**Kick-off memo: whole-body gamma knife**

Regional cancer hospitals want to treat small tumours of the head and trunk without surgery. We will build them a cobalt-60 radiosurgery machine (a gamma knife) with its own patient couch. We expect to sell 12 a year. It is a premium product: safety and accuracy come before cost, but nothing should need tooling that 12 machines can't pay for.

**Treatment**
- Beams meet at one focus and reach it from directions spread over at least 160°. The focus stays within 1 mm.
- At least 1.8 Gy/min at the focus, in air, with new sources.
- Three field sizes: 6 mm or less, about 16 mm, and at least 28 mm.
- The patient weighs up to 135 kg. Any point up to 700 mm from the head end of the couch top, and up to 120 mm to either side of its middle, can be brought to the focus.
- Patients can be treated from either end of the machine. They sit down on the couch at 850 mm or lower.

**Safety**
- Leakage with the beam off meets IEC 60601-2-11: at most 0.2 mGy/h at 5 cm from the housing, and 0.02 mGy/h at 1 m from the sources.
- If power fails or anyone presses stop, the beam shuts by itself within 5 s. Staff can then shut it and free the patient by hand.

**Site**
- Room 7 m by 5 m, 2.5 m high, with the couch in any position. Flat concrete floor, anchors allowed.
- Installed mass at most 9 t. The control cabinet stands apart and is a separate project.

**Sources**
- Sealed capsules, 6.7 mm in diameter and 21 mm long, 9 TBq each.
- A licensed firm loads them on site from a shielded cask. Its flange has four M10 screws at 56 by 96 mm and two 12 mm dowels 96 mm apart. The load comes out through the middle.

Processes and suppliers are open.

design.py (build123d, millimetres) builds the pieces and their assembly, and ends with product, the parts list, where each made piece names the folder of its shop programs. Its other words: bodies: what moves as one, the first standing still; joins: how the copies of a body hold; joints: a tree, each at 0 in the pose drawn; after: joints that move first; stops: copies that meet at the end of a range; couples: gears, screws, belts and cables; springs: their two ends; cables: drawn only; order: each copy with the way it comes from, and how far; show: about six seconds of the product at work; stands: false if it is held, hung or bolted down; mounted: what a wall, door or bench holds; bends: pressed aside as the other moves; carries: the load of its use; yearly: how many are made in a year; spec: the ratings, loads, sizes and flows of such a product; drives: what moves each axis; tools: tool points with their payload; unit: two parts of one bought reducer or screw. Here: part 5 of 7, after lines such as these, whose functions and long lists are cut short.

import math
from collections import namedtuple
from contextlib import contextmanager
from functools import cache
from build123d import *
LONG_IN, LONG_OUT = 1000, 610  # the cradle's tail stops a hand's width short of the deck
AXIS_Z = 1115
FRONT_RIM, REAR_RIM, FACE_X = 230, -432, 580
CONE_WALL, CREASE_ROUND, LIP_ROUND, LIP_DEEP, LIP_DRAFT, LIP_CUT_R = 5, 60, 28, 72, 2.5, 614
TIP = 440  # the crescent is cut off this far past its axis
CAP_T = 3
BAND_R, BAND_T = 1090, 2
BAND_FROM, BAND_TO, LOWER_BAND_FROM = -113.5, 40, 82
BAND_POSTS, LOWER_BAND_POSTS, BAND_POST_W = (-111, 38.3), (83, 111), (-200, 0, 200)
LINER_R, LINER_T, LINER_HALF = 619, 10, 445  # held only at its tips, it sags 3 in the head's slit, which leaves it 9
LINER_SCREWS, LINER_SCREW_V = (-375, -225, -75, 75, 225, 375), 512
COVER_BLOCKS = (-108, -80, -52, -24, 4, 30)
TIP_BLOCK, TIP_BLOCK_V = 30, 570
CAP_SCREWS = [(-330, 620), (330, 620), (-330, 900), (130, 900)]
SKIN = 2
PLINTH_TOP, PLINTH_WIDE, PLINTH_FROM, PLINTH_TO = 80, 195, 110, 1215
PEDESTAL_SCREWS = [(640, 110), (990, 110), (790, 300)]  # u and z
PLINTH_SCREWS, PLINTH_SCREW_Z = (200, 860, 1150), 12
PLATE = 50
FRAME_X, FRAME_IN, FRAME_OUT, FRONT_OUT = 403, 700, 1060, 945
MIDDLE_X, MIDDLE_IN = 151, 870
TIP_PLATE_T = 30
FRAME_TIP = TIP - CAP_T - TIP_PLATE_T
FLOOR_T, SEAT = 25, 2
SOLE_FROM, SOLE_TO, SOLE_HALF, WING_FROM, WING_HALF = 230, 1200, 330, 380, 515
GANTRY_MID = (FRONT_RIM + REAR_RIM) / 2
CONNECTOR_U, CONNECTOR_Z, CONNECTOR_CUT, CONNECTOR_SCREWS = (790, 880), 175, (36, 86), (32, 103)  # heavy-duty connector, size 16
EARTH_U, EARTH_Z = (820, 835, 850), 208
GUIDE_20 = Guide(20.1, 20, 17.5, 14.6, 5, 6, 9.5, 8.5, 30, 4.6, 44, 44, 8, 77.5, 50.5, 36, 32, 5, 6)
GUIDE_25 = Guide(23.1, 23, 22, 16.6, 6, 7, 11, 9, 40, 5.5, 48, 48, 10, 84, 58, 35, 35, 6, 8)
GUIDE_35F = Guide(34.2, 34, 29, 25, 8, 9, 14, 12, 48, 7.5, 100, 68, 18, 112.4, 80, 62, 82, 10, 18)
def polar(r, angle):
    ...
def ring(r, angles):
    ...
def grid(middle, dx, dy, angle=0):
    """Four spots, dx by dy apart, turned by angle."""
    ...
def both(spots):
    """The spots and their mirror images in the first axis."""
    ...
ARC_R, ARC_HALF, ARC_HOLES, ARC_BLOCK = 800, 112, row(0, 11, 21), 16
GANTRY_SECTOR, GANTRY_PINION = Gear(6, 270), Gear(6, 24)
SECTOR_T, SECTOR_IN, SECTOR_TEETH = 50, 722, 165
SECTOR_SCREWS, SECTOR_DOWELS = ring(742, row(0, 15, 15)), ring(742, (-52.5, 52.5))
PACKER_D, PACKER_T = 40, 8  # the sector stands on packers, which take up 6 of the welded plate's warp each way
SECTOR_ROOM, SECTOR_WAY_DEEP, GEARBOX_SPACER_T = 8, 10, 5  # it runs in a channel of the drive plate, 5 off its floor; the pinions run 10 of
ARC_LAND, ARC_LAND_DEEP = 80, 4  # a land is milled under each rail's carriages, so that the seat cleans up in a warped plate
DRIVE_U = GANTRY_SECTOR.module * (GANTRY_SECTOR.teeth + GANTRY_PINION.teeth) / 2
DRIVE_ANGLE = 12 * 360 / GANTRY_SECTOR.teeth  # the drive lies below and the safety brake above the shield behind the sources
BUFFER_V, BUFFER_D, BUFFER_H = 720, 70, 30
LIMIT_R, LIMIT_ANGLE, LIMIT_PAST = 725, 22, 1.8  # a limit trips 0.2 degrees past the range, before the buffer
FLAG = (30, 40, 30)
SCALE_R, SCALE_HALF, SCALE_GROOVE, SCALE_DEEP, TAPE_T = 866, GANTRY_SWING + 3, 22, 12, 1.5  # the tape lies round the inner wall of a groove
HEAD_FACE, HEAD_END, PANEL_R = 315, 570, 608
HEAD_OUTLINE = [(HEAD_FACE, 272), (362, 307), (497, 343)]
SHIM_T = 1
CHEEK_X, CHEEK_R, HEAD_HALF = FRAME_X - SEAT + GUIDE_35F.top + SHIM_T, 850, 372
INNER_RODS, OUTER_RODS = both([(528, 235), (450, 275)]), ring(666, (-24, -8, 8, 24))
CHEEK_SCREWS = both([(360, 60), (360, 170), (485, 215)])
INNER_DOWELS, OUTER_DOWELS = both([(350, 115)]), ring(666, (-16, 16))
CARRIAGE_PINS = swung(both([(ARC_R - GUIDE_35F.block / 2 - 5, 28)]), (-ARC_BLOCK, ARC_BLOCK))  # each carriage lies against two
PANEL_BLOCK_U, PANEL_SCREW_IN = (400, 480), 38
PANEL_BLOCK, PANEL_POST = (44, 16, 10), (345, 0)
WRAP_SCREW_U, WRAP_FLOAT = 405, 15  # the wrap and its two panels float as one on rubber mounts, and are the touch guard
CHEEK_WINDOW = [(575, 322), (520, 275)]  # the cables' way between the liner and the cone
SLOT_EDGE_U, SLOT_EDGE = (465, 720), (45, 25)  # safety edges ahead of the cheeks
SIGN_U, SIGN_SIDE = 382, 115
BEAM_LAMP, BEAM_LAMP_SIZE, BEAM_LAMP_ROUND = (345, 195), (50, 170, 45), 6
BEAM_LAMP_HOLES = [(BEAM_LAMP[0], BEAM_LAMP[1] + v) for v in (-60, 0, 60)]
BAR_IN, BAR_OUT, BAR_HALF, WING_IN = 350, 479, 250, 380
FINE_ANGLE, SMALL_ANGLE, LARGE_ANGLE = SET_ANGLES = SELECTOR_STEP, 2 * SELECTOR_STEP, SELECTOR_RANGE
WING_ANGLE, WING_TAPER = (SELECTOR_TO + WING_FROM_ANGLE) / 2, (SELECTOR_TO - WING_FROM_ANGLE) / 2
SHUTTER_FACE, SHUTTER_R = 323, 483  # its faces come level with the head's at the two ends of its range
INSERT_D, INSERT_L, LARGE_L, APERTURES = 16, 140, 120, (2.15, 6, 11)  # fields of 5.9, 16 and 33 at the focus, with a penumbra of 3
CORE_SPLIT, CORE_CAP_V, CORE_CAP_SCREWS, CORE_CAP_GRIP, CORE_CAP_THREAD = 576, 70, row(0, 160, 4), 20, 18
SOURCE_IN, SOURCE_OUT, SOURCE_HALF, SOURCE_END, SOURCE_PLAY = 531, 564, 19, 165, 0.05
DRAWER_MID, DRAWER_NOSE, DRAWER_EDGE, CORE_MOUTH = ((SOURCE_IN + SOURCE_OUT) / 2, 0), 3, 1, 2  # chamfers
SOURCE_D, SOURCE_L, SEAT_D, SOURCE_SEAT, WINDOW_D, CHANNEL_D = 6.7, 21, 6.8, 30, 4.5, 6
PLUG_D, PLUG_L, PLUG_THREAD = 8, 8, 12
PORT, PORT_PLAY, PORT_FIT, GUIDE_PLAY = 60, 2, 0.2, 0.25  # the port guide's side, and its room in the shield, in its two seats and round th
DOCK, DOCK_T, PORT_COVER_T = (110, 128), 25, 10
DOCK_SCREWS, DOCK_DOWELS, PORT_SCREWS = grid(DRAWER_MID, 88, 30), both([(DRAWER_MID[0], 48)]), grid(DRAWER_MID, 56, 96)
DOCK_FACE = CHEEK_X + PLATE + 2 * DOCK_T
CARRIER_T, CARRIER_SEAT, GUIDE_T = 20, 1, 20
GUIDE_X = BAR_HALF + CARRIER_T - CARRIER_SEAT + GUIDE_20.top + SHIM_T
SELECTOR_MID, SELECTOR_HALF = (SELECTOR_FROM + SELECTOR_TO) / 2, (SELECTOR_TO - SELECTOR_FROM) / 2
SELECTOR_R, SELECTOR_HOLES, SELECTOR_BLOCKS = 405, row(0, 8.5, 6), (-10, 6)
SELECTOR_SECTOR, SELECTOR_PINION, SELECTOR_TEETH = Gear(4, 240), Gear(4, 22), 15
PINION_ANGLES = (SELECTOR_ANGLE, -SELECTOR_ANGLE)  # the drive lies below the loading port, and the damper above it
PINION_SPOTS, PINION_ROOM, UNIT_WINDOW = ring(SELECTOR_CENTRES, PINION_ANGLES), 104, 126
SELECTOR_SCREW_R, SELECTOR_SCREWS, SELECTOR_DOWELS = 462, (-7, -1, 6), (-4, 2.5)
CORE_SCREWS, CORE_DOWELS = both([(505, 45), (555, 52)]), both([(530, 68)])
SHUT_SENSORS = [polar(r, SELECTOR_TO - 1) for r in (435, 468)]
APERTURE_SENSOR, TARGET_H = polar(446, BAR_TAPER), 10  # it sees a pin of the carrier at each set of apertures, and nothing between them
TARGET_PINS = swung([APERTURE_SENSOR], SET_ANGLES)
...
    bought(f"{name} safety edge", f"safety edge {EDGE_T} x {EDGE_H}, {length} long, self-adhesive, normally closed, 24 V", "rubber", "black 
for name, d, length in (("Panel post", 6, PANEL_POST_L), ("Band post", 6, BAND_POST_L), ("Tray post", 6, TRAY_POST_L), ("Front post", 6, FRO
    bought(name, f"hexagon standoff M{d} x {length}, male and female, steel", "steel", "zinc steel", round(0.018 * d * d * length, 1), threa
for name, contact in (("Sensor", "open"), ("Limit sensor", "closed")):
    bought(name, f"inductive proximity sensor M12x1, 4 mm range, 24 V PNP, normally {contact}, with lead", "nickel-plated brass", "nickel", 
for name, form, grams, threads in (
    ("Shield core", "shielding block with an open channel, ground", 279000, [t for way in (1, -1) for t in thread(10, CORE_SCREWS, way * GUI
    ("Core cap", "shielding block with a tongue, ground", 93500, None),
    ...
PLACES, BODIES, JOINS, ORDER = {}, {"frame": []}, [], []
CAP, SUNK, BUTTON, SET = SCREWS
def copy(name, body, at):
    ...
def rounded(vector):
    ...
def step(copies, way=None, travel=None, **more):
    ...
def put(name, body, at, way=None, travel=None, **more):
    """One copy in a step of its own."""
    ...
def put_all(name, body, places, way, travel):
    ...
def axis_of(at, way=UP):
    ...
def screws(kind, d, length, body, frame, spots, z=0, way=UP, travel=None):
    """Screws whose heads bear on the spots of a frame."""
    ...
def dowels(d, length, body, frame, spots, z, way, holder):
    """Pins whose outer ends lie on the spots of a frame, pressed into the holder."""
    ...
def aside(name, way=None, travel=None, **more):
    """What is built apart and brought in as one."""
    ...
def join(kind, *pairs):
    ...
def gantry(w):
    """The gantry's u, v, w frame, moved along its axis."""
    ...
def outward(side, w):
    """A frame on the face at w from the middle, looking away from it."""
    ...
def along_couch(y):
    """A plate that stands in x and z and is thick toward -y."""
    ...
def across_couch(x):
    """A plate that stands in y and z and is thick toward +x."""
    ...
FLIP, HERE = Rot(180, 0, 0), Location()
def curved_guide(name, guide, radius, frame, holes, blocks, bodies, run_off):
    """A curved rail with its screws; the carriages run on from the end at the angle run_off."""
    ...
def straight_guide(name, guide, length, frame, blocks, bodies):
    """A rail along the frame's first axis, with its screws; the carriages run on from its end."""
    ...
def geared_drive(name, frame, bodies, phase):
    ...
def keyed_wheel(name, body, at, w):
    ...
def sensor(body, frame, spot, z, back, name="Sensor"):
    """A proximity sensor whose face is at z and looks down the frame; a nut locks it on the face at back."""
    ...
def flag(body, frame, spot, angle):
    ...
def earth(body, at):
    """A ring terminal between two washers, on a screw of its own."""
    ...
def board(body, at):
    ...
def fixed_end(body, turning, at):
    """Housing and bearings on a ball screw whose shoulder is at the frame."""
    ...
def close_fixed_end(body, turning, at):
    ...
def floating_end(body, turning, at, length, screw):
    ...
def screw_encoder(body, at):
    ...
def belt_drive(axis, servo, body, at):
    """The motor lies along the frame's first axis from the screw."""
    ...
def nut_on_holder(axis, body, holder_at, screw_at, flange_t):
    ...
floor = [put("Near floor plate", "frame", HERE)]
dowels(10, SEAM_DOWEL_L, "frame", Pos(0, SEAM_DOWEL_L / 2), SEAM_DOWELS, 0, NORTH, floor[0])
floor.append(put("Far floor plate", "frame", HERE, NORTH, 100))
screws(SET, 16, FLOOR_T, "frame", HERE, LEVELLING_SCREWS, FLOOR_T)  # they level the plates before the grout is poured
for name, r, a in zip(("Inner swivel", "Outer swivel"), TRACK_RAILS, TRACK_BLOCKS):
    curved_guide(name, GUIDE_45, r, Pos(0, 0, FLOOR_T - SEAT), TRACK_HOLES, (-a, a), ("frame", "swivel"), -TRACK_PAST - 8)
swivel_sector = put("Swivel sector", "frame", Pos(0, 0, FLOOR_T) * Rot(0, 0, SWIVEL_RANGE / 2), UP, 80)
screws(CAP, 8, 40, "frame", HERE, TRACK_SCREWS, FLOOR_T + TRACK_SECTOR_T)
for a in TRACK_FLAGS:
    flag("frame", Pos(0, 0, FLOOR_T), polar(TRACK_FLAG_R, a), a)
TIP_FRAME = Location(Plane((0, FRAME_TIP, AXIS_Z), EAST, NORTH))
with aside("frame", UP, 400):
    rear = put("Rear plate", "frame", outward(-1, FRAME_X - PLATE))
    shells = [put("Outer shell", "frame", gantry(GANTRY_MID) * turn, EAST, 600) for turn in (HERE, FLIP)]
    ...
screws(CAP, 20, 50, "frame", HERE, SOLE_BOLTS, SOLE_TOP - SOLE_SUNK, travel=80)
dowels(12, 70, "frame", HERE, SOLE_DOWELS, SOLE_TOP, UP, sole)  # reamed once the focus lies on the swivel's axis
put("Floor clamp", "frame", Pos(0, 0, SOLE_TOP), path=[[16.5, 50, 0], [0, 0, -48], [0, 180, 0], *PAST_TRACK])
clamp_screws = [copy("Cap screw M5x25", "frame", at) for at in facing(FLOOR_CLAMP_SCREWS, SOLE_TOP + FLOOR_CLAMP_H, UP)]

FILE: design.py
put("Loop clamp", "frame", gantry(MIDDLE_X) * LOOP_CLAMP_AT, WEST, 60)
screws(CAP, 5, 50, "frame", gantry(MIDDLE_X) * LOOP_CLAMP_AT, LOOP_CLAMP_SCREWS, LOOP_CLAMP_H - LOOP_CLAMP_SUNK, travel=65)
put_all("Sector packer", "frame", [gantry(PLATE - FRAME_X) * Pos(*p) for p in SECTOR_SCREWS], EAST, 30)
gantry_sector = put("Gantry sector", "frame", gantry(PLATE - FRAME_X + PACKER_T), NORTH, 1400)
dowels(12, 90, "frame", gantry(-FRAME_X), SECTOR_DOWELS, 0, DOWN, gantry_sector)  # reamed once the pitch circle runs true to the rail
screws(CAP, 12, 90, "frame", outward(-1, FRAME_X), SECTOR_SCREWS)
for side in (1, -1):
    curved_guide("Gantry", GUIDE_35F, ARC_R, outward(side, FRAME_X - ARC_LAND_DEEP - SEAT), ARC_HOLES, (-ARC_BLOCK, ARC_BLOCK), ("frame", "head"), -side * (ARC_HALF + 5))
join("glue", (put("Scale tape", "frame", outward(-1, FRAME_X - SCALE_DEEP + 1), WEST, 60), rear))
for a in LIMIT_FLAGS:
    flag("frame", outward(1, FRAME_X), polar(LIMIT_R, a), a)

# ---- Head
GEARBOX_FACE = DRIVE_FACE + GEARBOX_SPACER_T
GANTRY_DRIVE_AT, GANTRY_BRAKE_AT = (gantry(GEARBOX_FACE) * Rot(0, 0, side * DRIVE_ANGLE) * Pos(DRIVE_U, 0) * FLIP for side in (1, -1))


def welded_pack(w, names):
    """Shield plates from w onward, stitch-welded along their edges into one block."""
    plates = [put(name, "head", gantry(w + k * PLATE), *((EAST, 60) if k else ())) for k, name in enumerate(names)]
    join("weld", *zip(plates, plates[1:]))
    return plates


def on_sector(name, at, body):
    """The drive or the safety brake, with a pinion of its own."""
    put("Gearbox spacer", "head", at, EAST, 200)
    with aside(name.lower(), EAST, 300):
        unit = geared_drive(name, at, ("head", body), 180 / GANTRY_PINION.teeth)
        pinion = keyed_wheel("Gantry pinion", body, at * Pos(0, 0, 26) * Rot(0, 0, 180 / GANTRY_PINION.teeth), GANTRY_WHEEL)
    screws(CAP, 16, 50, "head", at, servo_holes((0, 0), 220), -20, DOWN)
    return unit, pinion


with aside("drive block", path=[[SECTOR_T + 2, 0, 0], [0, 1700, 0]]):
    drive_block = welded_pack(-CHEEK_X, ["Bridge plate"] * 3 + ["Drive plate"] + ["Gearbox plate"] * GEARBOX_PLATES)
    gantry_drive, gantry_pinion = on_sector("Gantry drive", GANTRY_DRIVE_AT, "gantry pinion")
    gantry_brake, brake_pinion = on_sector("Gantry brake", GANTRY_BRAKE_AT, "brake pinion")
with aside("back shield", NORTH, 1700):
    back_shield = welded_pack(TALL_FACE - TALL_PLATES * PLATE, ["Tall plate"] * TALL_PLATES + ["Notched plate"] + ["Back plate"] * 3 + ["Bridge plate"] * 3)
    put("Head clamp", "head", gantry(TALL_FACE) * HEAD_CLAMP_AT, SOUTH, 60)
    screws(CAP, 5, 50, "head", gantry(TALL_FACE) * HEAD_CLAMP_AT, LOOP_CLAMP_SCREWS, LOOP_CLAMP_H - LOOP_CLAMP_SUNK, travel=65)
for end, name in ((-1, "Lower tip plate"), (1, "Upper tip plate")):
    with aside(name.lower(), NORTH, 100):
        put(name, "frame", TIP_FRAME)
        put_all("Buffer", "frame", facing([(0, FRAME_TIP, AXIS_Z + end * BUFFER_V)], 0, SOUTH), SOUTH, 40)
    screws(SUNK, 12, 50, "frame", TIP_FRAME, [(x, -end * v) for x, v in TIP_SPOTS], TIP_PLATE_T)
with aside("liner", EAST, 1000):
    liner = [put("Liner half", "frame", gantry(0)), put("Liner half", "frame", gantry(0) * FLIP, UP, 50)]
    join("weld", liner)
screws(BUTTON, 8, 25, "frame", HERE, [(x, TIP - CAP_T + LINER_T, AXIS_Z + side * LINER_SCREW_V) for side in (-1, 1) for x in LINER_SCREWS], way=NORTH)
slot_brushes = {side: put("Slot brush", "frame", outward(side, LINER_HALF), (side, 0, 0), 100) for side in (1, -1)}
join("glue", *[(brush, half) for brush in slot_brushes.values() for half in liner])

SELECTOR_DRIVE_AT, DAMPER_AT = (gantry(-GUIDE_X - GUIDE_T) * Pos(*spot) * Rot(0, 0, a + 180) for spot, a in zip(PINION_SPOTS, PINION_ANGLES))
CARRIER_FACE, SHIELD_END = BAR_HALF + CARRIER_T, CHEEK_X - THIN_END_T


def layer(side, w, t):
    """The place of a plate that lies between w and w + t, in front of the middle or behind it."""
    return gantry(w if side > 0 else -w - t)


def tie_rods(name, spots, length, w):
    put_all(name, "head", [gantry(length / 2) * Pos(*p) for p in spots], EAST, length + 20)
    for side in (1, -1):
        for part, above in (("Tie washer", 0), ("Tie nut", 3)):
            put_all(part, "head", [outward(side, w + above) * Pos(*p) for p in spots], (side, 0, 0), 40)


def press_inserts(name, holder, u, angle):
    for seat in beam_places(u, angle):
        at = gantry(0) * seat * Pos(0, 0, -INSERT_SUNK)
        join("press", (put(name, "selector", at, axis_of(at), INSERT_L + 20), holder))


def on_selector(name, at, body):
    """The drive or the damper goes into the finished head with its pinion on, and comes out again on four screws."""
    with aside(name.lower(), WEST, 260):
        unit = geared_drive(name, at, ("head", body), 180 / SELECTOR_PINION.teeth)
        pinion = keyed_wheel("Selector pinion", body, at * Pos(0, 0, UNIT_PILOT_L + 1) * Rot(0, 0, 180 / SELECTOR_PINION.teeth), SELECTOR_WHEEL)
    screws(CAP, 8, 30, "head", at, servo_holes((0, 0), 120), -UNIT_FLANGE_T, DOWN, 220)
    return unit, pinion

# The inner shield is built empty, and clamped by rods of its own. The core and the stacks beside it are ground to one length.
with aside("inner shield", EAST, 1100):
    with aside("selector"):
        shutter = put("Shutter block", "selector", gantry(0))
        press_inserts("Fine collimator", shutter, SHUTTER_R, FINE_ANGLE)
        press_inserts("Small collimator", shutter, SHUTTER_R, SMALL_ANGLE)
        press_inserts("Large collimator", put("Collimator bar", "selector", gantry(0) * Rot(0, 0, LARGE_ANGLE), DOWN, 150), BAR_OUT, LARGE_ANGLE)
        wing_at = gantry(0) * Rot(0, 0, WING_ANGLE)
        put("Wing bar", "selector", wing_at, DOWN, 150)
        shut_buffers = put_all("Shut buffer", "selector", [wing_at * at for at in facing(SHUT_BUFFERS, 0, SHUT_BUFFER_WAY)], axis_of(wing_at, SHUT_BUFFER_WAY), 30)
        carriers, selector_sectors = {}, []
        for side, name in ((1, "Carrier"), (-1, "Rear carrier")):
            carriers[side] = put(name, "selector", outward(side, BAR_HALF), (side, 0, 0), 60)
            dowels(8, 32, "selector", gantry(0), CARRIER_DOWELS, side * CARRIER_FACE, (0, 0, side), carriers[side])
            screws(SUNK, 8, 30, "selector", gantry(0), CARRIER_SCREWS, side * CARRIER_FACE, (0, 0, side))
            rail_at = outward(side, CARRIER_FACE - CARRIER_SEAT) * Rot(0, 0, side * SELECTOR_MID)
            curved_guide("Selector", GUIDE_20, SELECTOR_R, rail_at, SELECTOR_HOLES, [side * (a - SELECTOR_MID) for a in SELECTOR_BLOCKS], ("selector", "head"), -side * (SELECTOR_HALF + 7))
        for angle in SELECTOR_SECTOR_ANGLES:
            at = gantry(-CARRIER_FACE - SELECTOR_SECTOR_T) * Rot(0, 0, angle)
            selector_sectors.append(put("Selector sector", "selector", at, WEST, 60))
            dowels(6, 35, "selector", at, ring(SELECTOR_SCREW_R, SELECTOR_DOWELS), 0, DOWN, selector_sectors[-1])
            screws(CAP, 6, 35, "selector", at, ring(SELECTOR_SCREW_R, SELECTOR_SCREWS), 0, DOWN)
        dowels(6, CARRIER_T + TARGET_H, "selector", gantry(0), TARGET_PINS, CARRIER_FACE + TARGET_H, UP, carriers[1])
        join("glue", (put("Selector scale", "selector", gantry(CARRIER_FACE), EAST, 30), carriers[1]))
        screws(SET, 20, 45, "selector", gantry(0), [ARM_SPOT], BAR_HALF + 45)
        put("Spring arm", "selector", gantry(CARRIER_FACE) * Pos(*ARM_SPOT), EAST, 40)
    for side in (1, -1):
        put_all("Selector shim", "head", [layer(side, GUIDE_X - SHIM_T, SHIM_T) * Rot(0, 0, a) * Pos(SELECTOR_R, 0) for a in SELECTOR_BLOCKS], (side, 0, 0), 30)
    with aside("core", SOUTH, 200):
        put("Shield core", "head", gantry(0))
        put("Core plug", "head", gantry(GUIDE_X) * FLIP, SOUTH, 60)
        put("Core cap", "head", gantry(0), SOUTH, 60)
        screws(CAP, 8, 35, "head", gantry(0), core_cap_spots(CORE_SPLIT + CORE_CAP_GRIP), way=EAST, travel=55)
    guide_plates = {side: put(name, "head", layer(side, GUIDE_X, GUIDE_T), (side, 0, 0), 300) for side, name in ((-1, "Rear guide plate"), (1, "Guide plate"))}
    for side in (1, -1):
        face, way = side * (GUIDE_X + GUIDE_T), (0, 0, side)
        screws(SUNK, 5, 25, "head", gantry(0), block_holes(GUIDE_20, SELECTOR_R, SELECTOR_BLOCKS), face, way)
        dowels(10, 32, "head", gantry(0), CORE_DOWELS, face, way, guide_plates[side])
        screws(SUNK, 10, 35, "head", gantry(0), CORE_SCREWS, face, way)
    selector_sensors = [sensor("head", gantry(0), spot, CARRIER_FACE + 2, GUIDE_X + GUIDE_T) for spot in SHUT_SENSORS]
    selector_sensors.append(sensor("head", gantry(0), APERTURE_SENSOR, CARRIER_FACE + TARGET_H + 2, GUIDE_X + GUIDE_T))
    selector_reader = sensor("head", gantry(0), SELECTOR_READER, CARRIER_FACE + TAPE_T + 1, GUIDE_X + GUIDE_T, "Selector reader")
    lower_plates = [put("Side plate" if k else "Guide spacer", "head", gantry(k * PLATE - GUIDE_X), DOWN, 400) for k in range(2 * GUIDE_X // PLATE)]
    for k in range(2 * GUIDE_X // PLATE):
        put("Upper side plate" if k else "Guide spacer", "head", gantry((k + 1) * PLATE - GUIDE_X) * FLIP, UP, 400)
    with aside("port guide", WEST, 60):
        halves = [gantry(-DOCK_FACE) * Pos(*DRAWER_MID) * Rot(0, 0, a) for a in (0, 180)]
        put("Port guide", "head", halves[0])
        put("Port guide", "head", halves[1], UP, 40)
        for at in halves:
            screws(SUNK, 5, 40, "head", at, port_guide_screws(1, PORT / 2), way=NORTH)
    for side, name in ((1, "End plate"), (-1, "Rear end plate")):
        for k in range(2):
            put(name, "head", layer(side, GUIDE_X + GUIDE_T + k * PLATE, PLATE), (side, 0, 0), 300)
    tie_rods("Shield rod", INNER_RODS, SHIELD_ROD_L, SHIELD_END)
cheeks, slot_edges = {}, {}
for side, name, thin in ((1, "Front cheek", "Thin end plate"), (-1, "Rear cheek", "Thin rear plate")):
    face, way = side * (CHEEK_X + PLATE), (0, 0, side)
    put(thin, "head", layer(side, SHIELD_END, THIN_END_T), (side, 0, 0), 200)
    put_all("Carriage shim", "head", [outward(side, CHEEK_X - SHIM_T - ARC_LAND_DEEP) * Rot(0, 0, a) * Pos(ARC_R, 0) for a in (-ARC_BLOCK, ARC_BLOCK)], (side, 0, 0), 100)
    cheeks[side] = put(name, "head", layer(side, CHEEK_X, PLATE), (side, 0, 0), 200)
    for d, length, spots in ((10, 70, CARRIAGE_PINS), (12, 80, OUTER_DOWELS), (20, 200, INNER_DOWELS)):
        dowels(d, length, "head", gantry(0), spots, face, way, cheeks[side])
    screws(CAP, 10, 70, "head", gantry(0), block_holes(GUIDE_35F, ARC_R, (-ARC_BLOCK, ARC_BLOCK)), face, way)
    screws(CAP, 16, 110, "head", gantry(0), CHEEK_SCREWS, face, way)
    places = [gantry(side * (CHEEK_X + PLATE / 2)) * Location(Plane((sum(SLOT_EDGE_U) / 2, flank * HEAD_HALF, 0), EAST, (0, flank, 0))) for flank in (1, -1)]
    slot_edges[side] = put_all("Slot safety edge", "head", places, (side, 0, 0), 100)
    join("glue", *[(edge, cheeks[side]) for edge in slot_edges[side]])
tie_rods("Tie rod", OUTER_RODS, TIE_ROD_L, CHEEK_X + PLATE)
for k in range(2):
    put("Dock plate", "head", outward(-1, CHEEK_X + PLATE + k * DOCK_T), WEST, 80)
screws(SUNK, 8, 70, "head", outward(-1, DOCK_FACE), DOCK_SCREWS)
dowels(12, 80, "head", outward(-1, DOCK_FACE), DOCK_DOWELS, PORT_COVER_T, UP, cheeks[-1])  # reamed with a dummy source body in the guide and the core
selector_drive, selector_pinion = on_selector("Selector drive", SELECTOR_DRIVE_AT, "selector pinion")
damper, damper_pinion = on_selector("Selector damper", DAMPER_AT, "damper pinion")
screws(SET, 20, 45, "head", gantry(0), [SPRING_POST], CHEEK_X + PLATE + 22)
put("Spring post", "head", gantry(CHEEK_X + PLATE) * Pos(*SPRING_POST), EAST, 40)
shutter_spring = put("Shutter spring", "head", gantry(SPRING_W) * Location(Plane(Vector(*ARM_SPOT) + SPRING_WAY * ARM_D / 2, z_dir=SPRING_WAY)), EAST, 80)
limit_sensors = [sensor("head", outward(1, 0), spot, FRAME_X + FLAG[2] + 2, CHEEK_X + PLATE, "Limit sensor") for spot in LIMIT_SENSORS]
put("Scale reader", "head", outward(-1, CHEEK_X + PLATE), WEST, 120)
screws(CAP, 4, 16, "head", outward(-1, CHEEK_X + PLATE), READER_SCREWS, 6)
head_board = board("head", outward(1, CHEEK_X + PLATE) * Pos(*HEAD_BOARD) * Rot(0, 0, 90))

# The source body is loaded in the supplier's hot cell. On site, with the selector shut and the rear covers off, its cask is bolted to the dock,
# and it is pushed down the port guide into the finished head, followed by the plugs. It is changed the same way.
with aside("source body", WEST, 750):
    put("Source body", "head", gantry(0))
    for seat in beam_places(SOURCE_OUT):
        at = gantry(0) * seat * Pos(0, 0, SOURCE_L - SOURCE_SEAT - SEAT_CONE)
        put("Source", "head", at, axis_of(at), 60)
        screws(SET, PLUG_D, PLUG_L, "head", at, CENTRE, PLUG_L, travel=15)
put("Core plug", "head", gantry(-GUIDE_X), WEST, 420)
put("Port plug", "head", layer(-1, GUIDE_X, PORT_PLUG_L), WEST, 300)
put("Port cover", "head", outward(-1, DOCK_FACE), WEST, 80)
screws(SUNK, 10, 30, "head", outward(-1, DOCK_FACE), PORT_SCREWS, PORT_COVER_T)
screws(SET, 10, 16, "head", outward(-1, GUIDE_X + PORT_PLUG_L), [PORT_SET_SCREW], 16)

wrap_spot, wrap_out = wrap_side(WRAP_SCREW_U, 0)


def on_flank(side, inset):
    """The places of the wrap's two mounts on a flank, and the way out from it."""
    spot = wrap_spot - wrap_out * inset
    return [(spot.X, side * spot.Y, w * (CHEEK_X + PLATE / 2)) for w in (1, -1)], (wrap_out.X, side * wrap_out.Y, 0)


for side in (1, -1):
    spots, way = on_flank(side, SKIN + WRAP_FLOAT)
    put_all("Wrap mount", "head", [gantry(0) * at for at in facing(spots, 0, way)], axis_of(gantry(0), way), 20)
    put("Panel post", "head", outward(side, CHEEK_X + PLATE) * Pos(*PANEL_POST), (side, 0, 0), 30)
    screws(BUTTON, 6, 12, "head", outward(side, CHEEK_X + PLATE), [PANEL_POST], PANEL_POST_L)  # a push on the panel brings its strip onto this head
with aside("touch guard", NORTH, 300):
    wrap, touch_strips = put("Head wrap", "head", gantry(0)), []
    for end in (1, -1):
        feet = [Plane((u, side * v), (-wrap_out.X, -side * wrap_out.Y, 0), UP) for side in (1, -1) for u, v, _ in (wrap_side(at)[0] for at in PANEL_BLOCK_U)]
        join("weld", *[(block, wrap) for block in put_all("Panel block", "head", [outward(end, HEAD_END - PANEL_BLOCK[2]) * Location(foot) for foot in feet], (end, 0, 0), 30)])
    for side in (1, -1):
        a, b = (Vector(u, side * v) for u, v in HEAD_OUTLINE[:2])
        inward = Vector(side * (b - a).Y, -side * (b - a).X).normalized()
        touch_strips.append(put("Touch strip", "head", gantry(0) * Location(Plane((a + b) / 2 + inward * SKIN, UP, inward)), axis_of(gantry(0), inward), 30))
    join("glue", *[(switch, wrap) for switch in touch_strips])
for side in (1, -1):
    spots, way = on_flank(side, 0)
    screws(BUTTON, 6, 8, "head", gantry(0), spots, way=way)
panel_strips = {}
for side, name in ((-1, "Rear head panel"), (1, "Head panel")):
    at = outward(side, HEAD_END)
    with aside(name.lower(), (side, 0, 0), 80):
        panel = put(name, "head", at)
        panel_strips[side] = put("Panel strip", "head", at * Pos(*PANEL_POST) * FLIP * Rot(0, 0, 90), (-side, 0, 0), 30)
        join("glue", (panel_strips[side], panel))
        if side > 0:
            put("Beam lamp", "head", at * Pos(*BEAM_LAMP, CAP_T), EAST, 60)
            screws(BUTTON, 6, 12, "head", at, BEAM_LAMP_HOLES[::2], 0, DOWN)
            join("glue", (put("Lamp shade", "head", at * Pos(*BEAM_LAMP, CAP_T), EAST, 60), "Beam lamp-1"))
            join("glue", (put("Warning plate", "head", at * Pos(SIGN_U, 20, CAP_T), EAST, 30), panel))
    screws(BUTTON, 6, 12, "head", at, PANEL_SCREWS, CAP_T)

# ---- Gantry covers
for side, name, rim, height, clear in ((1, "Front cone", FRONT_RIM, FRONT_CONE_H, 300), (-1, "Rear cone", -REAR_RIM, REAR_CONE_H, 100)):
    frame = outward(side, rim)
    with aside(name.lower(), path=[[side * clear, 0, 0], [0, 0, 100], [side * 400, 0, 0]]):
        cover = put(name, "frame", frame)
        blocks = [frame * Rot(0, 0, side * a) * Rot(90, 0, 0) for a in COVER_BLOCKS]
        join("glue", *[(block, cover) for block in put_all("Cover block", "frame", blocks, (-side, 0, 0), 120)])
        tip_spots = [(side * TIP_BLOCK_X, TIP - CAP_T - TIP_BLOCK, AXIS_Z + end * TIP_BLOCK_V) for end in (-1, 1)]
        tip_blocks = put_all("Tip block", "frame", [Location(Plane(p, EAST, NORTH)) for p in tip_spots], NORTH, 60)
        inserts = put_all("Threaded insert", "frame", [at * Pos(0, 0, TIP_BLOCK) for at in facing(tip_spots, 0, NORTH)], NORTH, 20)
        join("glue", *[(block, cover) for block in tip_blocks])
        join("press", *zip(inserts, tip_blocks))  # knurled and melted in
        if side > 0:
            face = height - CONE_WALL + FRONT_WALL
            laser_at = Location(Plane((rim + face, -LASER_U, AXIS_Z - LASER_V), EAST, UP))
            put("Laser mount", "frame", laser_at, EAST, 60)
            join("glue", (put("Laser backing", "frame", frame * Pos(LASER_U, LASER_V, height - CONE_WALL - CAP_T), WEST, 60), cover))
            screws(BUTTON, 6, 20, "frame", frame, LASER_SCREWS, height - CONE_WALL - CAP_T, DOWN)
            put("Laser", "frame", laser_at * Pos(LASER_OUT, 0), UP, 100)
            screws(CAP, 6, 20, "frame", laser_at, [(LASER_OUT + LASER_D / 2 + 19.98, 0, LASER_CLAMP_Z)], way=EAST)  # its tip clamps the barrel
            put("Laser knob", "frame", laser_at * facing([(LASER_OUT, -LASER_HEAD_R, LASER_KNOB_Z)], 0, SOUTH)[0], SOUTH, 30)
            put("Laser plug", "frame", frame * Pos(*LASER_LEAD, face) * Rot(0, 0, 90), EAST, 40)
            put("Laser plug nut", "frame", frame * Pos(*LASER_LEAD, height - CONE_WALL - 4), WEST, 30)
    for at in blocks:
        screws(SUNK, 8, 40, "frame", at, [(BLOCK_TOP, BLOCK_SCREW_W, 0)], way=EAST)
for name, spot, magnets in (("Hand pendant", PENDANT_SPOT, [0]), ("Hand crank", CRANK_SPOT, CRANK_MAGNETS)):
    at = outward(-1, FACE_X - CONE_WALL + REAR_WALL + GLUE_LINE) * Pos(spot[0], -spot[1])
    holders = put_all("Holding magnet", "frame", [at * Pos(0, y) for y in magnets], WEST, 30)
    held = put(name, "frame", at * Pos(0, 0, MAGNET_T), WEST, 60)
    join("glue", *[(holder, "Rear cone-1") for holder in holders])
    join("magnet", *[(held, holder) for holder in holders])
put("Band", "frame", gantry(GANTRY_MID), axis_of(gantry(0), (*polar(1, (BAND_FROM + BAND_TO) / 2), 0)), 900)
for a in BAND_POSTS:
    screws(BUTTON, 6, 10, "frame", gantry(GANTRY_MID), [(*polar(BAND_R, a), w) for w in BAND_POST_W], way=(*polar(1, a), 0))
for end, at in zip((-1, 1), (TIP_FRAME * Pos(0, 0, TIP_PLATE_T), TIP_FRAME * Pos(0, 0, TIP_PLATE_T + CAP_T) * FLIP)):
    put("Tip cap", "frame", at, NORTH, 60)
    screws(BUTTON, 6, 12, "frame", HERE, [(x, TIP, AXIS_Z + end * v) for x, v in CAP_SCREWS + [(side * TIP_BLOCK_X, TIP_BLOCK_V) for side in (1, -1)]], way=NORTH)
for side in (1, -1):
    put_all("Band post", "frame", facing([(GANTRY_MID + side * (SOLE_HALF - BAND_POST_L), -u, z) for u, z in PEDESTAL_SCREWS], 0, (side, 0, 0)), (side, 0, 0), 30)
with aside("connector plate", WEST, 20):
    put("Connector plate", "frame", outward(-1, FRAME_X))
    earths = [earth("frame", Location(Plane((-FRAME_X, -u, EARTH_Z), DOWN, EAST))) for u in EARTH_U]
screws(CAP, 6, 16, "frame", outward(-1, FRAME_X), [(u, z - AXIS_Z) for u, z in CONNECTOR_PLATE_SCREWS], CONNECTOR_PLATE_T)
pedestal = put("Pedestal cover", "frame", HERE, SOUTH, 1000)
for side in (1, -1):
    screws(BUTTON, 6, 12, "frame", HERE, [(GANTRY_MID + side * (SOLE_HALF + SKIN), -u, z) for u, z in PEDESTAL_SCREWS], way=(side, 0, 0))
join("glue", (put("Name plate", "frame", Location(SLOPE) * Pos(0, 300, -1), -SLOPE.z_dir, 30), pedestal))
for spot in CONNECTOR_SPOTS:
    put("Base connector", "frame", outward(-1, FRAME_X + CONNECTOR_PLATE_T) * Pos(*spot), WEST, 80)
    screws(CAP, 4, 10, "frame", outward(-1, FRAME_X + CONNECTOR_PLATE_T), grid(spot, *CONNECTOR_SCREWS), 5)
for side, name, clear in ((1, "Front plinth", [[20, 0, 15], [8, 0, 14]]), (-1, "Rear plinth", [[0, -190, 0]])):
    put(name, "frame", Pos(GANTRY_MID + side * (SOLE_HALF + SKIN), 0, PLINTH_TOP) * FLIP, path=[*clear, [side * 200, 0, 90]])
    screws(BUTTON, 5, 10, "frame", HERE, [(GANTRY_MID + side * (SOLE_HALF + PLINTH_WIDE), -u, PLINTH_SCREW_Z) for u in plinth_screws(side)], way=(side, 0, 0))

# ---- Swivel: the foot and the base are arc-welded, then milled and drilled
for at in STOP_PLACES:
    put("Swivel stop", "frame", at, UP, 60)
    screws(SUNK, 10, 80, "frame", at, STOP_SCREWS, STOP_BLOCK[2])
    put("Swivel buffer", "frame", at * facing([SWIVEL_BUFFER], 0, NORTH)[0], axis_of(at, NORTH), 20)
SWIVEL_DRIVE_AT = Pos(SWIVEL_X, 0, FOOT_TOP) * FLIP
with aside("couch foot", UP, 150):
    foot = put("Foot plate", "swivel", Pos(0, 0, FOOT_Z))
    webs = [put("Foot web", "swivel", along_couch(y), UP, 150) for y in (WEB_Y + WEB_T, -WEB_Y)]
    wall = put("Foot wall", "swivel", across_couch(WALL_X), UP, 150)
    wings = [put("Foot wing", "swivel", at, UP, 150) for at in (across_couch(WING_X), Location(Plane((WING_X + WEB_T, 0, 0), SOUTH, WEST)))]
    join("weld", *[(p, foot) for p in (*webs, wall)], *[(p, wall) for p in webs], *zip(wings, webs))
    swivel_drive = geared_drive("Swivel drive", SWIVEL_DRIVE_AT, ("swivel", "swivel pinion"), 180 / SWIVEL_PINION.teeth)
    screws(CAP, 6, 25, "swivel", SWIVEL_DRIVE_AT, servo_holes((0, 0), 90), -10, DOWN)
    swivel_pinion = keyed_wheel("Swivel pinion", "swivel pinion", SWIVEL_DRIVE_AT * Pos(0, 0, FOOT_T + 1) * Rot(0, 0, 180 / SWIVEL_PINION.teeth), SWIVEL_WHEEL)
    put_all("Stop dog", "swivel", DOG_PLACES, DOWN, 40)
    screws(CAP, 10, 45, "swivel", HERE, DOG_HOLES, FOOT_TOP)
    swivel_sensor = sensor("swivel", HERE, SWIVEL_SENSOR, FLOOR_T + FLAG[2] + 2, FOOT_TOP, "Limit sensor")
screws(CAP, 10, 40, "swivel", HERE, TRACK_BLOCK_HOLES, FOOT_TOP)
put("Pinion guard", "swivel", HERE, EAST, 160)
screws(BUTTON, 5, 10, "swivel", HERE, [(FOOT_TO + SKIN, y, FOOT_Z + FOOT_T / 2) for y in GUARD_SCREWS], way=EAST)
with aside("couch base", UP, 100):
    base = put("Base plate", "swivel", Pos(0, 0, BASE_Z))
    join("weld", *[(bar, base) for bar in put_all("Base bar", "swivel", [Pos(1110, side * (BASE_HALF - 20), BASE_TOP) for side in (1, -1)], UP, 60)])
    for x in CROSS_RAILS:
        straight_guide("Cross", GUIDE_25, CROSS_RAIL_L, Pos(x, 0, BASE_TOP - SEAT) * Rot(0, 0, 90), (-CROSS_BLOCK, CROSS_BLOCK), ("swivel", "cross"))
    for side, name in ((1, "Far skirt"), (-1, "Near skirt")):
        put(name, "swivel", Pos(0, 0, SKIRT_Z), (0, side, 0), 80)
        screws(BUTTON, 5, 10, "swivel", HERE, [(x, side * SKIRT_SCREW_Y) for x in SKIRT_SCREWS], SKIRT_Z, DOWN)
    put("Rear skirt", "swivel", Pos(0, 0, SKIRT_Z), DOWN, 150)
    screws(BUTTON, 5, 10, "swivel", HERE, [(BASE_TO - 22, y) for y in END_SKIRT_SCREWS], SKIRT_Z, DOWN)
    put("Front skirt", "swivel", across_couch(BASE_FROM - SKIN), UP, 120)
    screws(BUTTON, 5, 10, "swivel", HERE, [(BASE_FROM - SKIN, y, BASE_Z + BASE_T / 2) for y in END_SKIRT_SCREWS], way=WEST)
    cross_sensors = [sensor("swivel", FLIP, spot, 2 - SLIDE_Z, -BASE_Z) for spot in CROSS_SENSORS]
screws(SUNK, 10, 50, "swivel", HERE, BASE_SCREWS, BASE_TOP)

# ---- Cross slide
CROSS_AT = Location(Plane((CROSS_X, CROSS_SHOULDER, CROSS_Z), EAST, NORTH))
with aside("cross drive", UP, 150):
    holder_at = Location(Plane((CROSS_X, -NUT_HOLDER_T / 2, CROSS_Z), WEST, NORTH))
    put("Nut holder", "cross", holder_at)
    cross_pair = nut_on_holder("Cross", "cross", holder_at, CROSS_AT, NUT_5[1])
    fixed_end("swivel", "cross screw", CROSS_AT)
    put("Cross drive plate", "swivel", along_couch(CROSS_PLATE_Y + DRIVE_PLATE_T), NORTH, 80)
    close_fixed_end("swivel", "cross screw", CROSS_AT)
    cross_motor, cross_belt = belt_drive("cross", "Slide servo", "swivel", CROSS_AT)
    floating_end("swivel", "cross screw", CROSS_AT, CROSS_THREAD, cross_pair[0])
    put("Cross end bar", "swivel", along_couch(CROSS_END_Y), SOUTH, 60)
    cross_encoder = screw_encoder("swivel", along_couch(CROSS_END_Y) * Pos(CROSS_X, CROSS_Z, BULKHEAD_T))
screws(CAP, 6, 40, "swivel", HERE, EAR_SCREWS, EAR_TOP)
with aside("tower", UP, 100):
    cross_plate = put("Cross plate", "cross", Pos(0, 0, SLIDE_Z))
    put_all("Tower plate", "cross", [along_couch(TOWER_Y + TOWER_T), along_couch(-TOWER_Y)], UP, 60)
    dowels(10, 40, "cross", HERE, TOWER_PINS, SLIDE_Z, DOWN, cross_plate)
    screws(CAP, 12, 45, "cross", HERE, TOWER_FEET, SLIDE_Z, DOWN)
    slide_earth = earth("cross", Pos(*SLIDE_EARTH, SLIDE_TOP))
    lift_sensors = [sensor("cross", along_couch(0) * FLIP, (x, -z), PLATE / 2 + 2, TOWER_Y + TOWER_T) for x, z in LIFT_SENSORS]
screws(CAP, 6, 30, "cross", HERE, SLIDE_SCREWS, SLIDE_TOP - SPOT_FACE)
put_all("Tray post", "cross", [Pos(*p, SLIDE_TOP) for p in TRAY_POSTS], UP, 30)
with aside("tray", UP, 400):
    tray = put("Tray", "cross", Pos(0, 0, TRAY_Z))
    shrouds = put_all("Lift shroud", "cross", [Pos((COUCH_FRONT + TRAY_TO) / 2, side * SHROUD_Y, TRAY_Z + SKIN) * Rot(0, 0, 90 - 90 * side) for side in (1, -1)], UP, 60)
    shrouds += [put("Front shroud", "cross", across_couch(COUCH_FRONT - 2 * SKIN), WEST, 30), put("Rear shroud", "cross", across_couch(TRAY_TO), EAST, 30)]
    join("weld", *[(shroud, tray) for shroud in shrouds])  # spot welds
    for side in (1, -1):
        join("glue", (put("Tray safety edge", "cross", Pos(sum(TRAY_EDGE) / 2, side * TRAY_HALF, TRAY_BOTTOM) * Rot(0, 0, 90 - 90 * side), (0, side, 0), 20), tray))
screws(BUTTON, 6, 12, "cross", HERE, TRAY_POSTS, TRAY_Z + SKIN)

# ---- Lift frame with the long slide
EDGE_Z = NOTCH[1] - EDGE_BELOW
LONG_AT = Location(Plane((LONG_SHOULDER, LONG_Y, LONG_Z), DOWN, WEST))
ROLLER_AT = along_couch(0) * Pos(ROLLER_X, ROLLER_Z)

with aside("lift frame", UP, 620):
    put("Ram", "lift", along_couch(PLATE / 2))
    for side in (1, -1):
        straight_guide("Lift", GUIDE_25, LIFT_RAIL_L, Location(Plane((RAM_X, side * (PLATE / 2 - SEAT), LIFT_RAIL_Z), UP, (0, side, 0))), [z - LIFT_RAIL_Z for z in LIFT_BLOCKS], ("lift", "cross"))
    for x, way in zip(BULKHEADS, (WEST, EAST)):
        put("Bulkhead", "lift", across_couch(x), way, 60)
        screws(CAP, 12, 40, "lift", HERE, [(x + BULKHEAD_T * (way == EAST), 0, z) for z in BULKHEAD_SCREWS], way=way)

    def girder_on(side, name):
        with aside(name.lower(), (0, side, 0), 150):
            put(name, "lift", Location(Plane((0, side * (GIRDER_Y + GIRDER_T), 0), (side, 0, 0), (0, -side, 0))))
            straight_guide("Long", GUIDE_20, LONG_RAIL_L, Location(Plane((LONG_RAIL_X, side * (GIRDER_Y + SEAT), LONG_Z), EAST, (0, -side, 0))), [x - LONG_RAIL_X for x in LONG_BLOCKS], ("lift", "cradle"))

    girder_on(1, "Far girder")
    put_all("Bulkhead", "lift", [across_couch(x) for x in BULKHEADS[2:]], SOUTH, 600)
    with aside("long drive", path=[[0, -22, 0], [0, 0, 250]]):
        put("Runner", "cradle", along_couch(RUNNER_Y))
        holder_at = Location(Plane((LONG_NUT + NUT_HOLDER_T, LONG_Y, LONG_Z), UP, WEST))
        put("Nut holder", "cradle", holder_at, SOUTH, 60)
        screws(CAP, 6, 20, "cradle", along_couch(RUNNER_Y), RUNNER_NUT_HOLES, 0, DOWN)
        long_pair = nut_on_holder("Long", "cradle", holder_at, LONG_AT, NUT_10[1])
        fixed_end("lift", "long screw", LONG_AT)
        put("Front bulkhead", "lift", across_couch(FRONT_BULKHEAD_X), WEST, 80)
        close_fixed_end("lift", "long screw", LONG_AT)
        long_motor, long_belt = belt_drive("long", "Long servo", "lift", LONG_AT)
        floating_end("lift", "long screw", LONG_AT, LONG_THREAD, long_pair[0])
        put("Tail bar", "lift", across_couch(TAIL_X), EAST, 60)
        long_encoder = screw_encoder("lift", across_couch(TAIL_X) * Pos(LONG_Y, LONG_Z, BULKHEAD_T))
    girder_on(-1, "Near girder")
    put("Runner", "cradle", along_couch(RUNNER_T - RUNNER_Y), UP, 120)
    for side in (1, -1):
        outer, way = side * (GIRDER_Y + GIRDER_T), (0, side, 0)
        screws(SUNK, 10, 35, "lift", HERE, [(x + BULKHEAD_T / 2, outer, z) for x in BULKHEADS for z in BULKHEAD_SCREWS], way=way)
        screws(SUNK, 6, 30, "lift", HERE, [(FRONT_BULKHEAD_X + DRIVE_PLATE_T / 2, outer, z) for z in BULKHEAD_SCREWS], way=way)
        screws(SUNK, 8, 30, "lift", HERE, [(TAIL_X + BULKHEAD_T / 2, outer, z) for z in TAIL_SCREWS], way=way)
        screws(SUNK, 5, 16, "cradle", HERE, [(x, side * (RUNNER_Y - RUNNER_T + RUNNER_SUNK), z) for x, z in carriage_holes(GUIDE_20, LONG_BLOCK_SPOTS, 0)], way=(0, -side, 0))
    for side, name in ((1, "Far girder-1"), (-1, "Near girder-1")):
        places = [Location(Plane((x, side * (GIRDER_Y + GIRDER_T), GIRDER_BOTTOM), (-side, 0, 0), (0, side, 0))) for x in SHROUD_GUIDES]
        join("glue", *[(guide, name) for guide in put_all("Shroud guide", "lift", places, (0, side, 0), 40)])
    flag("cradle", Location(Plane((RUNNER_FLAG[0], RUNNER_T - RUNNER_Y, RUNNER_FLAG[1]), UP, NORTH)), (0, 0), 0)
    front_sensor = sensor("lift", Location(Plane((0, *FRONT_SENSOR), z_dir=WEST)), (0, 0), LONG_IN + OVERRUN + SENSOR_RANGE + FLAG[1] / 2 - RUNNER_FLAG[0], -FRONT_BULKHEAD_X, "Limit sensor")
    tail_sensor = sensor("lift", across_couch(0), TAIL_SENSOR, RUNNER_TO + LONG_OUT + OVERRUN + SENSOR_RANGE, TAIL_X + BULKHEAD_T, "Limit sensor")
    put("Stop post", "lift", across_couch(FRONT_BULKHEAD_X + DRIVE_PLATE_T) * Pos(*FRONT_STOP), EAST, 20)
    screws(CAP, 5, 10, "lift", across_couch(TAIL_X), [TAIL_STOP], 0, DOWN)  # its head is the rear stop
    put_all("Inset bar", "lift", [Pos(TAIL_X - INSET_BAR[0] / 2, *p) for p in INSET_BAR_SPOTS], UP, 80)
    screws(CAP, 8, 35, "lift", across_couch(BULKHEADS[3]), INSET_BAR_SPOTS, 0, DOWN)
    screws(CAP, 8, 35, "lift", across_couch(TAIL_X), INSET_BAR_SPOTS, BULKHEAD_T)
    couch_board = board("lift", across_couch(BULKHEADS[3] + BULKHEAD_T) * Pos(*COUCH_BOARD))
    with aside("roller", UP, 100):
        roller = [copy("Support roller", "support roller", ROLLER_AT), copy("Roller axle", "lift", ROLLER_AT)]
        step(roller)
        for side in (1, -1):
            put("Roller bracket", "lift", along_couch(side * AXLE_L / 2 + ROLLER_BRACKET_T * (side > 0)), (0, side, 0), 30)
            screws(CAP, 10, 35, "lift", HERE, [(ROLLER_X, side * (AXLE_L / 2 + ROLLER_BRACKET_T), ROLLER_Z)], way=(0, side, 0))
    screws(CAP, 8, 25, "lift", across_couch(FRONT_BULKHEAD_X), ROLLER_BRACKET_SCREWS, 0, DOWN)
    put_all("Front post", "lift", facing([(GIRDER_FROM, *p) for p in FRONT_POSTS], 0, WEST), WEST, 20)
    with aside("front panel", WEST, 60):
        front_panel = put("Front panel", "lift", across_couch(FRONT_PANEL_X))
        join("glue", (put("Front safety edge", "lift", Pos(FRONT_PANEL_X + FRONT_PANEL_T, 0, EDGE_Z) * Rot(0, 0, -90), EAST, 20), front_panel))
    screws(SUNK, 6, 12, "lift", across_couch(FRONT_PANEL_X), FRONT_POSTS, 0, DOWN)
for side in (1, -1):
    screws(CAP, 6, 25, "cross", HERE, [(x, side * (TOWER_Y + TOWER_T - TOWER_GROOVE), z) for x, z in carriage_holes(GUIDE_25, LIFT_BLOCK_SPOTS, 0)], way=(0, side, 0))
put("Nut bridge", "cross", Pos(LIFT_X, 0, NUT_BRIDGE_Z), UP, 200)
screws(CAP, 10, 40, "cross", HERE, NUT_BRIDGE_SCREWS, NUT_BRIDGE_Z + NUT_BRIDGE_T)
LIFT_AT, LIFT_NUT_AT = Pos(LIFT_X, 0, BULKHEAD_TOP - PLATE_W), Pos(LIFT_X, 0, NUT_BRIDGE_Z + NUT_BRIDGE_T)
with aside("lift screw", UP, 620):
    lift_pair = [copy("Lift ball screw", "lift screw", LIFT_AT), copy("Lift ball nut", "cross", LIFT_NUT_AT)]
    step(lift_pair)
    put("Stop washer", "lift screw", LIFT_AT * Pos(0, 0, -LIFT_THREAD - 3), DOWN, 20)  # meets the nut at the top of the lift
    screws(CAP, 12, 20, "lift screw", LIFT_AT, CENTRE, -LIFT_THREAD - 3, DOWN)
screws(CAP, 6, 20, "cross", LIFT_NUT_AT, NUT_SCREWS, NUT_5[1])
fixed_end("lift", "lift screw", LIFT_AT)
LIFT_DRIVE_AT = Pos(LIFT_MOTOR_X, 0, BULKHEAD_TOP)
with aside("lift drive", UP, 350):
    put("Lift drive plate", "lift", Pos(0, 0, BULKHEAD_TOP))
    lift_drive = geared_drive("Lift drive", LIFT_DRIVE_AT, ("lift", "lift pinion"), 180 / LIFT_GEAR.teeth)
    screws(CAP, 6, 20, "lift", LIFT_DRIVE_AT, servo_holes((0, 0), 90), -10, DOWN)
screws(CAP, 8, 25, "lift", HERE, LIFT_PLATE_SCREWS, BULKHEAD_TOP + DRIVE_PLATE_T)
close_fixed_end("lift", "lift screw", LIFT_AT)
lift_gear = keyed_wheel("Lift gear", "lift screw", LIFT_AT * Pos(0, 0, WHEEL_W), LIFT_WHEEL)
lift_pinion = keyed_wheel("Lift pinion", "lift pinion", LIFT_DRIVE_AT * Pos(0, 0, WHEEL_W - PLATE_W) * Rot(0, 0, 180 / LIFT_GEAR.teeth), LIFT_PINION_WHEEL)

# ---- Couch covers and cradle
with aside("inset", UP, 320):
    inset = put("Inset", "lift", Pos(0, 0, GIRDER_TOP))
    runner_brushes = put_all("Runner brush", "lift", [turn * Pos(0, RUNNER_Y - RUNNER_T / 2, way * (GIRDER_TOP - BRUSH_T / 2)) for turn, way in ((HERE, 1), (FLIP, -1))], DOWN, 20)
    join("glue", *[(brush, inset) for brush in runner_brushes])
for side, name in ((1, "Far girder-1"), (-1, "Near girder-1")):
    pads = facing([(x, side * (GIRDER_Y + GIRDER_T), z) for x, z in SIDE_PADS], 0, (0, -side, 0))
    join("glue", *[(pad, name) for pad in put_all("Side pad", "lift", pads, (0, side, 0), 30)])


def side_edge(side, sheet):
    """It meets a hand on the tray before the couch's side comes down on it."""
    at = Pos((EDGE_FROM + EDGE_TO) / 2, side * (COUCH_HALF - SIDE_T), EDGE_Z) * Rot(0, 0, 90 + 90 * side)
    join("glue", (put("Side safety edge", "lift", at, (0, -side, 0), 20), sheet))


put_all("Deck spacer", "lift", [Pos(*p, GIRDER_TOP + INSET_T) for p in both([(x, LIP_Y) for x in DECK_SCREWS])], UP, 30)
put_all("Lip spacer", "lift", [Pos(*p, GIRDER_TOP + INSET_T) for p in both([(x, LIP_Y) for x in LIP_SCREWS])], UP, 40)
put("Deck", "lift", Pos(0, 0, DECK_BOTTOM), UP, 150)
screws(BUTTON, 5, 35, "lift", HERE, both([(x, LIP_Y) for x in DECK_SCREWS]), DECK_TOP)
with aside("near side", SOUTH, 350):
    near_side = put("Near couch side", "lift", Pos(0, -COUCH_HALF, 0))
    side_edge(-1, near_side)
    for name, (x, z) in zip(("Power lamp", "Ready lamp"), LAMPS):
        join("snap", (put(name, "lift", along_couch(-COUCH_HALF) * Pos(x, z), SOUTH, 30), near_side))
with aside("far side", NORTH, 350):
    side_edge(1, put("Far couch side", "lift", Pos(0, COUCH_HALF, 0)))
    stop_at = Location(Plane((STOP_BUTTON[0], COUCH_HALF, STOP_BUTTON[1]), z_dir=NORTH))
    put("Stop button", "lift", stop_at, NORTH, 60)
    put("Stop button nut", "lift", stop_at * Pos(0, 0, -SIDE_T - 6), SOUTH, 60)
screws(BUTTON, 5, 45, "lift", HERE, both([(x, LIP_Y) for x in LIP_SCREWS]), COUCH_TOP)
put("Cradle board", "cradle", Pos(0, 0, CRADLE_Z), UP, 60)
board_screws = [screws(SUNK, 6, round(board_t(x)) + 10, "cradle", HERE, [p for p in CRADLE_SCREWS if p[0] == x], CRADLE_Z + board_t(x) - CRADLE_SUNK) for x in RUNNER_SCREWS]
for side, name in ((1, "Far cradle wall"), (-1, "Near cradle wall")):
    put(name, "cradle", Pos(0, 0, CRADLE_Z + CRADLE_T), UP, 60)
    put_all("Strap stud", "cradle", facing([(x, side * WALL_CROWN[0], CRADLE_Z + CRADLE_T + WALL_CROWN[1]) for x in STRAP_STUDS], 0, (0, side, 0)), (0, side, 0), 20)
    put_all("Wall screw", "cradle", [Pos(x, side * WALL_SCREW_Y, CRADLE_Z + CRADLE_T + WALL_T) for x in WALL_SCREWS], UP, 22)



# The energy chains that guide the moving loops, the ties along the runs and the grommets in the holes are not drawn

CABLES = []
CONNECTOR_X = -FRAME_X - CONNECTOR_PLATE_T


def cable(d, *runs):
    """Each run is a body and the corners that the cable is tied along; between two runs it hangs free."""
    through = []
    for body, *corners in runs:
        p = [Vector(*c) for c in corners]
        ways, sides = [(b - a).normalized() for a, b in zip(p, p[1:])], [(b - a).length for a, b in zip(p, p[1:])]
        points = [(p[0], ways[0])]
        for k in range(1, len(p) - 1):
            room = min(sides[k - 1] * (0.48 if k > 1 else 0.96), sides[k] * (0.48 if k < len(p) - 2 else 0.96))
            lead = min(room, max(5 * d, 5 * d * math.tan(math.radians(ways[k - 1].get_angle(ways[k])) / 2)))
            points += [(p[k] - ways[k - 1] * lead, ways[k - 1]), (p[k] + ways[k] * lead, ways[k])]
        through += [[body, [round(c, 1) for c in at], rounded(way)] for at, way in points + [(p[-1], ways[-1])]]
    CABLES.append({"d": d, "finish": "black rubber", "through": through})


def on(name, *spot):
    """A point of a copy, given in its piece's coordinates."""
    piece, number = name.rsplit("-", 1)
    return tuple((PLACES[piece][int(number) - 1] * Pos(*spot)).position)


def in_gantry(u, v, w):
    return w, -u, AXIS_Z - v


def round_gantry(r, angles, w):
    return [in_gantry(u, v, w) for u, v in ring(r, angles)]


def from_sensor(name, clear=16):
    return [on(name, 0, 0, SENSOR_L), on(name, 0, 0, SENSOR_L + clear)]


def to_socket(name, spot, above):
    return [on(name, *spot, above), on(name, *spot, BOARD_T + SOCKET_H)]


# ---- To the head: a rolling loop lies in the frame's channel beside the middle plate
LOOP_BEND, HEAD_SIDE = -65, HEAD_HALF + 10
NOTCH_W, UNDER_SPRING, UNDER_PANEL = CHEEK_X + PLATE / 2, CHEEK_X + PLATE + 5, HEAD_END - 18


def to_head(d, w, dz, *rest):
    u, z = CONNECTOR_U[0], CONNECTOR_Z + dz
    rising = [(CONNECTOR_X, -u, z), (w, -u, z), (w, -700, z), in_gantry(700, 690, w)]
    cable(d, ("frame", *rising, *round_gantry(LOOP_OUT, range(35, LOOP_BEND - 1, -10), w)), ("head", *round_gantry(LOOP_IN, (LOOP_BEND, *range(-56, HEAD_CLAMP_ANGLE + 5, 8)), w), *rest))


def past_motor(w, v):
    """On from the head's clamp, and down its lower flank."""
    return [*round_gantry(LOOP_IN, (6, 14, 21, 26.5), w), in_gantry(700, v, w)]


def through_window(side, end, shift=0):
    """From beside the bridge plates, through a cheek's thickness, to the room under the head panel."""
    (u0, v0), (u1, v1) = CHEEK_WINDOW
    return [in_gantry(u0 + shift, side * v0, end * NOTCH_W), in_gantry(u1 + shift, side * v1, end * NOTCH_W), in_gantry(u1 + shift, side * v1, end * UNDER_PANEL)]


def along_flank(w, v, end, shift=0):
    """Along the lower flank, and in behind the last wide plate."""
    (u, low), turn = CHEEK_WINDOW[0], end * (CHEEK_X - 2 * PLATE + 20)
    return [in_gantry(u - 20 + shift, v, w), in_gantry(u - 20 + shift, v, turn), in_gantry(u + shift, low, turn + end * 50)]


d, w = LOOP_CABLES[0]
to_head(d, w, -26, *round_gantry(LOOP_IN, (4,), w), on(gantry_drive[0], GANTRY_PLUG[0], 0, GEARBOX_FACE - w), on(gantry_drive[0], *GANTRY_PLUG))
cable(6, ("head", on(gantry_drive[0], GANTRY_PLUG[0] - 10, 0, GANTRY_PLUG[2]), on(gantry_drive[0], GANTRY_PLUG[0] - 10, 0, GEARBOX_FACE - TALL_FACE - 6), *round_gantry(945, (8, -8), TALL_FACE + 6),
          on(gantry_brake[0], 50, 0, GEARBOX_FACE - TALL_FACE - 6), on(gantry_brake[0], 50, 0, -GANTRY_DRIVE_L[0] - BRAKE_L)))
d, w = LOOP_CABLES[1]
to_head(d, w, -10, *past_motor(w, HEAD_SIDE), *along_flank(w, HEAD_SIDE, -1), *through_window(1, -1), on(selector_drive[0], 0, -100, SELECTOR_PLUG[2]), on(selector_drive[0], *SELECTOR_PLUG))
d, w = LOOP_CABLES[2]
to_head(d, w, 3, *past_motor(w, HEAD_SIDE), *along_flank(w, HEAD_SIDE, 1, -5), *through_window(1, 1, -5), *to_socket(head_board, TRUNK, 42))
d, w = LOOP_CABLES[3]
outside = -CHEEK_X - PLATE - 12
to_head(d, w, 14, *past_motor(w, HEAD_SIDE + 12), *along_flank(w, HEAD_SIDE + 12, -1, 12), in_gantry(587, 330, outside), in_gantry(740, 330, outside), in_gantry(740, 90, outside), in_gantry(SCALE_R + 9, 90, outside), in_gantry(SCALE_R + 9, 70, -NOTCH_W), in_gantry(SCALE_R + 9, 23, -NOTCH_W))


def out_of_shield(name):
    """From a sensor on the guide plate to the face of the front cheek."""
    tail = on(name, 0, 0, SENSOR_L)
    return [tail, (UNDER_SPRING, *tail[1:])]


for name, v, channel in zip(selector_sensors, (175, 161), (CHANNELS[7], CHANNELS[5])):
    cable(4, ("head", *out_of_shield(name), in_gantry(495, v, UNDER_SPRING), in_gantry(525, v - 60, 540), *to_socket(head_board, channel, 30)))
cable(4, ("head", *out_of_shield(selector_sensors[2]), in_gantry(486, 10, UNDER_SPRING), in_gantry(486, 0, 541), *to_socket(head_board, CHANNELS[4], 30)))
front, rear = (along_flank(0, HEAD_SIDE + 16, end, -2)[1:] + through_window(1, end, 20) for end in (1, -1))
cable(4, ("head", *out_of_shield(selector_reader), in_gantry(515, 110, UNDER_SPRING), in_gantry(540, 200, UNDER_PANEL), *front[::-1], *rear,
          *[on(selector_drive[0], x, SELECTOR_PLUG[1] + 5, SELECTOR_PLUG[2]) for x in (-50, -9)]))
for name, side, channel in zip(limit_sensors, (-1, 1), (CHANNELS[0], CHANNELS[8])):
    way = through_window(side, 1, 8)
    cable(4, ("head", *from_sensor(name, 30), in_gantry(583, side * 330, 535), *way[:2], in_gantry(528, side * 275, 540), *to_socket(head_board, channel, 30)))
cable(4, ("head", in_gantry(*BEAM_LAMP, HEAD_END + CAP_T), in_gantry(*BEAM_LAMP, 540), in_gantry(385, 130, UNDER_SPRING), in_gantry(500, 120, UNDER_SPRING), *to_socket(head_board, CHANNELS[6], 36)))

for name, side, channel in zip(touch_strips, (1, -1), (CHANNELS[3], CHANNELS[1])):
    end = on(name, TOUCH_STRIP[0] / 2, 0, TOUCH_STRIP[2] / 2)
    cable(3, ("head", end, (520, *end[1:]), in_gantry(420, side * 311, 520), in_gantry(485, side * 322, 530), in_gantry(535, side * 200, 545), *to_socket(head_board, channel, 34)))
# Each panel's strip lies in series with one of the wrap's
front, rear = ([on(panel_strips[end], PANEL_STRIP_L / 2 + lead, 0, TOUCH_STRIP[2] / 2) for lead in (0, 20)] for end in (1, -1))
cable(3, ("head", *front, in_gantry(345, -95, 535), in_gantry(380, -85, UNDER_SPRING), in_gantry(486, -60, UNDER_SPRING), in_gantry(486, -40, 541), *to_socket(head_board, CHANNELS[1], 30)))
end = on(touch_strips[0], -TOUCH_STRIP[0] / 2, 0, TOUCH_STRIP[2] / 2)
cable(3, ("head", *rear, in_gantry(335, 240, -540), (-520, *end[1:]), end))
